**Idler roller for conveyors and web machines**

**Who needs it and why**
- Builders and repairers of conveyors, feeders and web machines need an unpowered roller.
- It carries or guides belts, boards and thin sheet without marking them.

**What it fits**
- A fixed axle, 20 g6 (19.980 to 19.993 mm), passes right through and is fed in from one side.
- Two stationary collars, 25 mm across and 750.5 to 751 mm apart, locate the roller with 0.5 to 1 mm of end float. They never clamp it.
- The running line is 30 mm from the axle's centre.

**Targets**
- Carries 2,000 N spread evenly along its length.
- Guiding thin web at 600 N, it sags no more than 0.15 mm per metre between its supports.
- Drag at the surface is no more than 2 N at that web load.
- Runs either way at up to 1.5 m/s, for 15,000 hours at full load, without greasing.
- Surface run-out is at most 0.2 mm.
- Weighs no more than 7 kg without the axle, so one fitter can handle it.
- Material may run anywhere across the roller and must not touch bare metal.
- A worn running surface, or worn turning parts, can be renewed without scrapping the rest.

**Environment**
- Indoors and dry, with paper and board dust; -10 to 60 °C. No washdown.

**Volume and cost**
- 1,000 a year, in repeat lots.
- A middle-priced product: cost matters, but so does running true.

**Maker**
- A general conveyor-parts firm with machining, sheet metal, welding, moulding, finishing and assembly, and the usual stockists and subcontractors.

---

**What the axle, the line and the load settle**

The running line fixes the diameter at 60 mm. The collar spacing, less the end float, fixes the length at 750 mm. One turn passes π × 60 = 188.5 mm, so 1.5 m/s is 477 rpm.

There are two load cases:
- Carrying: 2,000 N spread along the face, plus 54 N of weight. This sets stress and bearing life.
- Guiding web: 600 N plus the weight. This sets stiffness, and it is the harder case for the core.

**Design decisions**

1. **Rolling bearings on the fixed axle.** Plain bushes would be cheaper. With a friction coefficient of 0.15, though, they drag 0.15 × 654 N × 10 mm / 30 mm = 33 N at the surface, against 2 N allowed. Ball bearings are estimated at 0.02 N m for the pair, or 0.7 N.

2. **A 6004 bearing, 20 × 42 × 12, in each end.**
   - Each carries (2,000 + 54) / 2 = 1,027 N, a fifth of its 5 kN static rating.
   - With a 9.4 kN dynamic rating, its life is (9,400 / 1,027)³ = 767 million turns, or about 26,800 hours at 477 rpm.
   - A thinner 37 mm bearing, rated about 6.4 kN, gives some 8,500 hours at the same load. That is too short.
   - A 47 mm bearing would leave only 0.6 mm of wall in the core chosen below.

3. **Shields, not rubbing seals.** The place is dry and drag is limited. The ZZ shields run 0.3 mm clear of the inner ring, keeping grease in and coarse dust out. I order C3 clearance, because the tight seat takes up about 0.01 mm of it.

4. **A thick steel pipe that is its own bearing housing.** The core is 48.3 × 5.6 seamless pipe in S355, with a seat bored in each end. Three alternatives lose:
   - Thin pipe, 48.3 × 2.6, with separate end housings. It sags 0.16 mm at 600 N, where 0.15 mm per metre allows 0.11 mm over the 738 mm between bearing centres. It also adds two pieces and two joints to the run-out.
   - Aluminium of the same section. It sags about 0.26 mm.
   - Solid bar drilled 21 mm for the axle. The finished roller would weigh over 9 kg.

   The next common pipe sizes do not fit: 42.4 mm cannot surround a 42 mm bearing, and 60.3 mm leaves no room for a cover.

5. **Stiffness of the core.**
   - Roughening takes 0.05 mm off each side, leaving 48.2 mm outside and 37.1 mm inside. The second moment is π/64 × (48.2⁴ − 37.1⁴) = 172,000 mm⁴.
   - At 654 N the sag is 5FL³/384EI = 0.095 mm, or 0.13 mm per metre.
   - At 2,000 N it is 0.29 mm, with a bending stress of 26 N/mm² at mid-span.
   - Each end of the core then tilts 4.3 minutes of arc. The 20 mm axle slopes the same way, by PaL/2EI = about 16 minutes if its supports stand 20 mm outside the bearing centres. The bearings see the difference, some 11 minutes, where handbooks allow a 6004 about 10 at most. With such supports full load is therefore missed on tilt: they must stand no more than 18 mm out, or the bearings must change to a self-aligning type, which for this axle is 47 mm across and needs a larger core. Full load then still needs a test on the machine's own axle.

6. **Seats that stop the outer rings creeping.** The load travels round the outer ring, so that ring needs the tight fit. The seat is 42 N7, 41.967 to 41.992 mm, and 12 mm deep, so the bearing sits flush with the core's end. A 0.5 mm lead-in at 30° starts the ring straight. The 0.4 mm corner radius clears the bearing's 0.6 mm. The wall round the seat is 3.1 mm.

7. **Shoulders that touch the outer ring only.** The untouched pipe bore leaves a shoulder 2.44 mm high. It reaches a little inside the outer ring, but the shield there sits 0.3 mm back. The 5.6 mm wall also allows for pipe tolerance. With a wall 12.5% thin, the shoulder still meets 1.15 mm of the ring's flat face; a 5 mm pipe equally thin would meet about 0.6 mm.

   Two notches in each shoulder, 10 mm deep, bare the outer ring from behind. A plain shoulder would hide it and leave only the inner ring to push on. That ruins a bearing, so each new cover would cost a pair. The notches reach 20.4 mm from the axis and the ring's flat face starts at 19 mm, which gives a tool 1.4 mm to push on. The tool is a 16 mm bar with a 2.5 mm toe, slim enough to pass through the other bearing's 20 mm bore. The toe stands 2 mm ahead of the bar's end, which would otherwise strike the inner ring.

8. **No circlips and no spacer.** End thrust runs from a shoulder, through the bearing, to the collar on that side, so the fit does not carry it. The collars do not clamp, so the inner rings need no tube between them.

9. **A cast polyurethane cover, bonded over the full length.** It is 5.9 mm thick, which is what the pipe leaves inside 60 mm. At 90 Shore A it is firm enough to limit flattening, yet still gives under a sheet. A loose sleeve could creep along the core, and an injection mould this long would not pay at 1,000 a year. A plain tube mould serves any length of this diameter up to its own.

10. **Cover ends that fall away.** Each end slopes back 0.8 mm towards the outside, starting from a 0.5 mm flat beside the core. This gives the squeezed edge room to bulge without starting to peel.

**Making the core and cover**

- Core: saw the pipe, face it to 750 mm, and bore both seats on one axis in a long-bed lathe, with their shoulders 725.8 to 726 mm apart. Mill the notches through the seats with a 12 mm cutter and deburr them. The long bore and the outside are not turned.
- Black oxide protects the core indoors and is too thin to upset the fit.
- Strip the outside to bare, rough steel with a coarse belt and prime it, with the seats and end faces masked.
- Cover: plug the core, stand it in a heated tube mould and pour. Leave 1 to 2 mm of stock on the radius and spare length at the top for bubbles. Cure and post-cure.
- Trim and bevel the ends, then turn the outside to 60 mm, located in the bearing seats. The surface then runs true to the bearings even if the pipe is slightly eccentric.
- Bought: two 6004ZZ C3 bearings, ordered by that full name.

**Assembly, with the bearings last**

1. Finish the covered core; clean and gauge the seats.
2. Press in the first bearing by its outer ring, down to the shoulder.
3. Turn the roller over and press in the second.
4. Spin it on a test axle, measure the run-out and oil the bare steel.

Fitted earlier, the bearings would lose their grease to oven heat and take in turning dust.

**Check against the brief**

| Target | Verdict |
| --- | --- |
| 20 g6 axle | Met; g6 is the usual fit for a bearing on a standing axle. With a bearing bore of 19.990 to 20.000 mm it runs from 20.000 − 19.980 = 0.020 mm loose to 19.993 − 19.990 = 0.003 mm tight, so the tightest pair needs a light tap |
| Collars, end float | Missed at the loose extreme, and to be checked on each lot. The collars touch only the 27 mm inner rings, and each bearing may be up to 0.12 mm narrow. The roller therefore measures 725.8 + 2 × 11.88 = 749.56 mm to 726 + 2 × 12 = 750 mm across them, and the float is 0.5 to 1.44 mm, plus the bearings' own slight end play. Will the buyer accept that? If not, closer collar spacing has to be worked out with them, as its 0.5 mm spread already uses up the whole range |
| Running line 30 mm | Met unloaded, 60 mm diameter |
| 2,000 N | Met for core stress, 26 N/mm² reversing every turn against about 0.4 × 470 = 190 for S355, and for the bearings' static rating. Missed on bearing tilt if the axle's supports stand 20 mm out, 11 minutes against 10; where do the buyer's stand? Tilt on the bent axle and cover heating also to be tested |
| Web sag 0.15 mm per metre | Met, 0.13; about 0.14 with the pipe wall 12.5% thin |
| Drag 2 N | To be tested; estimate 0.7 N |
| 15,000 hours at 1.5 m/s, no greasing | To be tested; the bearings' rated life is 26,800 hours at 2,000 N, but that leaves out bearing tilt, grease life in dust and cover wear |
| Run-out 0.2 mm | To be tested; the aim is 0.15 mm |
| 7 kg | Met, 5.5 kg |
| No bare metal under the material | Met; the cover runs the full length, with only its last 0.8 mm at each end sloping away |
| No marking | To be tested |
| Renewable | To be tested; the bearings can be replaced alone. They must come out before the cover is recast, and the notches bare 20.4 − 19 = 1.4 mm of each outer ring to push on, so that the same pair can go back. A pair has to be taken out and refitted to show that it still runs freely |
| Indoors, -10 to 60 °C | To be tested at the hot end, with the cover working, and at the cold end for drag, as the grease stiffens |
| Middle price | Not costed |

Trade-offs I accept:
- The largest N7 seat with the smallest bearing is 0.003 mm loose, and that ring could creep. Measuring each bearing that goes into a large seat catches such pairs.
- Only the toed bar brings a bearing out fit for reuse. One driven out through its inner ring is scrap.
- A machine that clamps the inner rings needs a spacer between them, which must go in before the second bearing.
- Neither the shields nor the oxide stand up to washing.

Next step: put the end float and the axle's support positions to the buyer. Release waits for the answers, as they can alter the core; the model that follows has no cure for the loose extreme or the tilt.

design.py (build123d, millimetres) builds the pieces and their assembly, and ends with product, the parts list, where each made piece names the folder of its shop programs. Its other words: bodies: what moves as one, the first standing still; joins: how the copies of a body hold; joints: a tree, each at 0 in the pose drawn; order: each copy with the way it comes from, and how far; show: about six seconds of the product at work; stands: false if it is held, hung or bolted down; mounted: what a wall, door or bench holds; part_of: the larger machine; in_place: wound, tied or threaded where it sits; carries: the load of its use; yearly: how many are made in a year; spec: the ratings, loads, sizes and flows of such a product; tolerances: datums, sizes and fits that matter, by piece.

FILE: design.py
from math import radians, tan

from build123d import *


# Cover: cast polyurethane, 90 Shore A, bonded to the core
ROLLER_D = 60
LENGTH = 750
BEVEL_DEPTH = 0.8  # each end falls away from the core
BEVEL_LAND = 0.5  # flat beside the core, flush with its end

# Core: seamless steel pipe, blackened, with a bearing seat in each end
PIPE_D = 48.3  # stock size to EN 10220
PIPE_WALL = 5.6  # leaves a shoulder over 2 high, which meets the outer ring only
BOND_STOCK = 0.05  # comes off the outside as it is roughened to bare steel for the primer
CORE_D = PIPE_D - 2 * BOND_STOCK
CORE_BORE = PIPE_D - 2 * PIPE_WALL
SEAT_D = 41.98  # housing seat for a 6004, 42 N7 (41.967 to 41.992), as deep as the bearing is wide
SEAT_LIMITS = [-0.013, 0.012]  # N7, under and over SEAT_D
# The seats' shoulders lie 725.8 to 726 apart, which keeps the end float from falling below 0.5
SEAT_CORNER_R = 0.4  # clears the bearing's corner
LEAD_IN = 0.5
LEAD_IN_ANGLE = 30
MOUTH_D = SEAT_D + 2 * LEAD_IN * tan(radians(LEAD_IN_ANGLE))
NOTCH_D = 12  # two in each shoulder, where a toed bar reaches the bearing's outer ring
NOTCH_L = 10

# Bearing 6004ZZ to ISO 15; its bore takes the host machine's axle, 20 g6
# Radial clearance C3, since the tight seat takes up about 0.01 of it
BEARING_BORE = 20
BEARING_D = 42
BEARING_W = 12
CORNER_R = 0.6
INNER_RING_D = 27
OUTER_RING_BORE = 38

# The bearing's shields: a flat face, a channel round it, and a curled, slit rim
SHIELD_GAP = 0.3  # runs clear of the inner ring
SHIELD_RECESS = 0.3
SHIELD_FACE_D = 34.5
SHIELD_FACE_R = 0.7
CHANNEL_DEPTH = 1.2
RIM_D = 37
RIM_W = 0.8
SLITS = 11
SLIT_L = 0.9
SLIT_W = 0.5

AXIS_HEIGHT = ROLLER_D / 2
SEAT_MIDDLE = (LENGTH - BEARING_W) / 2
RATED_LOAD = 2000


def make_core():
    with BuildPart() as core:
        Cylinder(CORE_D / 2, LENGTH)
        Hole(CORE_BORE / 2)
        with Locations(*core.faces().filter_by(Plane.XY)):
            CounterSinkHole(SEAT_D / 2, MOUTH_D / 2, BEARING_W, counter_sink_angle=2 * LEAD_IN_ANGLE)
        shoulders = core.faces().filter_by(Plane.XY).sort_by(Axis.Z)[1:3]
        fillet([shoulder.outer_wire().edge() for shoulder in shoulders], SEAT_CORNER_R)
        # Notches, milled through the seats, as far out as the flat of the bearing's outer ring
        notch_x = BEARING_D / 2 - CORNER_R - NOTCH_D / 2
        notch_z = (LENGTH - BEARING_W - NOTCH_L) / 2
        with Locations(*[(x, 0, z) for x in (-notch_x, notch_x) for z in (-notch_z, notch_z)]):
            Cylinder(NOTCH_D / 2, BEARING_W + NOTCH_L, mode=Mode.SUBTRACT)
    return core.part


def make_cover():
    with BuildPart() as cover:
        Cylinder(ROLLER_D / 2, LENGTH)
        tread = cover.faces().filter_by(GeomType.CYLINDER)[0]
        bevel_width = (ROLLER_D - CORE_D) / 2 - BEVEL_LAND
        chamfer(tread.edges().filter_by(GeomType.CIRCLE), BEVEL_DEPTH, bevel_width, reference=tread)
        Hole(CORE_D / 2)
    return cover.part


def make_bearing_inner_ring():
    with BuildPart() as ring:
        with BuildSketch():
            Circle(INNER_RING_D / 2)
            Circle(BEARING_BORE / 2, mode=Mode.SUBTRACT)
        extrude(amount=BEARING_W)
        fillet(ring.edges().filter_by(GeomType.CIRCLE).sort_by(SortBy.RADIUS)[:2], CORNER_R)
    return ring.part


def make_bearing_outer_ring():
    # The outer ring, both shields, and the balls and cage between them are one solid
    with BuildPart() as ring:
        with BuildSketch():
            Circle(BEARING_D / 2)
            Circle(INNER_RING_D / 2 + SHIELD_GAP, mode=Mode.SUBTRACT)
        extrude(amount=BEARING_W / 2)
        fillet(ring.faces().sort_by(Axis.Z)[0].outer_wire().edges(), CORNER_R)
        # Shield face, just under the faces of the rings
        with BuildSketch():
            Circle(OUTER_RING_BORE / 2)
        extrude(amount=SHIELD_RECESS, mode=Mode.SUBTRACT)
        # Channel
        with BuildSketch():
            Circle(OUTER_RING_BORE / 2)
            Circle(SHIELD_FACE_D / 2, mode=Mode.SUBTRACT)
        extrude(amount=CHANNEL_DEPTH, mode=Mode.SUBTRACT)
        shield_face = ring.faces().filter_by(Plane.XY).sort_by(Axis.Z)[1]
        fillet(shield_face.outer_wire().edges(), SHIELD_FACE_R)
        # Curled rim, slit so that it can be crimped into the ring
        with BuildSketch(Plane.XZ):
            with Locations((RIM_D / 2, CHANNEL_DEPTH)):
                SlotOverall(2 * (CHANNEL_DEPTH - SHIELD_RECESS), RIM_W, rotation=90)
        revolve(axis=Axis.Z)
        with BuildSketch():
            with PolarLocations(RIM_D / 2, SLITS):
                Rectangle(SLIT_L, SLIT_W)
        extrude(amount=CHANNEL_DEPTH, mode=Mode.SUBTRACT)
        mirror(about=Plane.XY.offset(BEARING_W / 2))
    return ring.part


if __name__ == "__main__":
    on_axis = Location((0, 0, AXIS_HEIGHT), (0, 90, 0))
    seats = [on_axis * Pos(0, 0, z) for z in (-LENGTH / 2, LENGTH / 2 - BEARING_W)]
    inner_ring, outer_ring = make_bearing_inner_ring(), make_bearing_outer_ring()
    assembly = Compound(children=[
        on_axis * make_core(),  # Core-1
        on_axis * make_cover(),  # Cover-1
        *[seat * outer_ring for seat in seats],  # Bearing outer ring
        *[seat * inner_ring for seat in seats],  # Bearing inner ring
    ])

product = {
    "name": "Polyurethane-covered idler roller 60 x 750, bearings 6004ZZ",
    "yearly": 1000,
    "pieces": {
        "Core": {"folder": "core", "material": "structural steel S355", "finish": "blackened steel"},
        "Cover": {"folder": "cover", "material": "cast polyurethane", "finish": "#88b872 plastic"},
        "Bearing outer ring": {"bought": "BEARING 6004ZZ C3", "material": "bearing steel 100Cr6", "finish": "nickel"},
        "Bearing inner ring": {"bought": "BEARING 6004ZZ C3", "material": "bearing steel 100Cr6", "finish": "steel"},
    },
    "tolerances": {
        "Core": {
            "datums": [[SEAT_D / 2, 0, -SEAT_MIDDLE], [(MOUTH_D + CORE_D) / 4, 0, -LENGTH / 2]],
            "features": [{"at": [0, 0, z], "size": SEAT_LIMITS, "ra": 1.6} for z in (-SEAT_MIDDLE, SEAT_MIDDLE)],
        },
    },
    "bodies": {
        "inner rings": ["Bearing inner ring-1", "Bearing inner ring-2"],
        "roller": ["Core-1", "Cover-1", "Bearing outer ring-1", "Bearing outer ring-2"],
    },
    "joins": [
        ["Cover-1", "Core-1", "overmould"],  # cast onto the core's bonding primer
        ["Bearing outer ring-1", "Core-1", "press"],
        ["Bearing outer ring-2", "Core-1", "press"],
    ],
    "joints": [
        {"name": "spin", "type": "hinge", "on": "inner rings", "moves": "roller", "at": [0, 0, AXIS_HEIGHT], "axis": [1, 0, 0]},
    ],
    "order": [
        {"put": ["Core-1"]},
        {"put": ["Cover-1"], "in_place": "poured"},
        {"put": ["Bearing outer ring-1", "Bearing inner ring-1"], "from": [-1, 0, 0], "travel": 2 * BEARING_W},
        {"put": ["Bearing outer ring-2", "Bearing inner ring-2"], "from": [1, 0, 0], "travel": 2 * BEARING_W},
    ],
    "show": [{"move": {"spin": 720}, "seconds": 6, "steady": True}],
    "stands": False,
    # The inner rings slide onto the host's axle, whose end has a lead-in of 2 x 30 degrees
    # Its collars, 25 across, locate the roller with 0.5 to 1 of end float and never clamp the rings
    "mounted": ["Bearing inner ring-1", "Bearing inner ring-2"],
    "part_of": "conveyor",
    "carries": [{"on": ["Cover-1"], "newtons": RATED_LOAD}],
    "spec": {
        "size": [LENGTH, ROLLER_D, ROLLER_D],
        "grams": 5500,
        "mates": [["Bearing inner ring-1", "bearing 6004"], ["Bearing inner ring-2", "bearing 6004"]],
    },
}
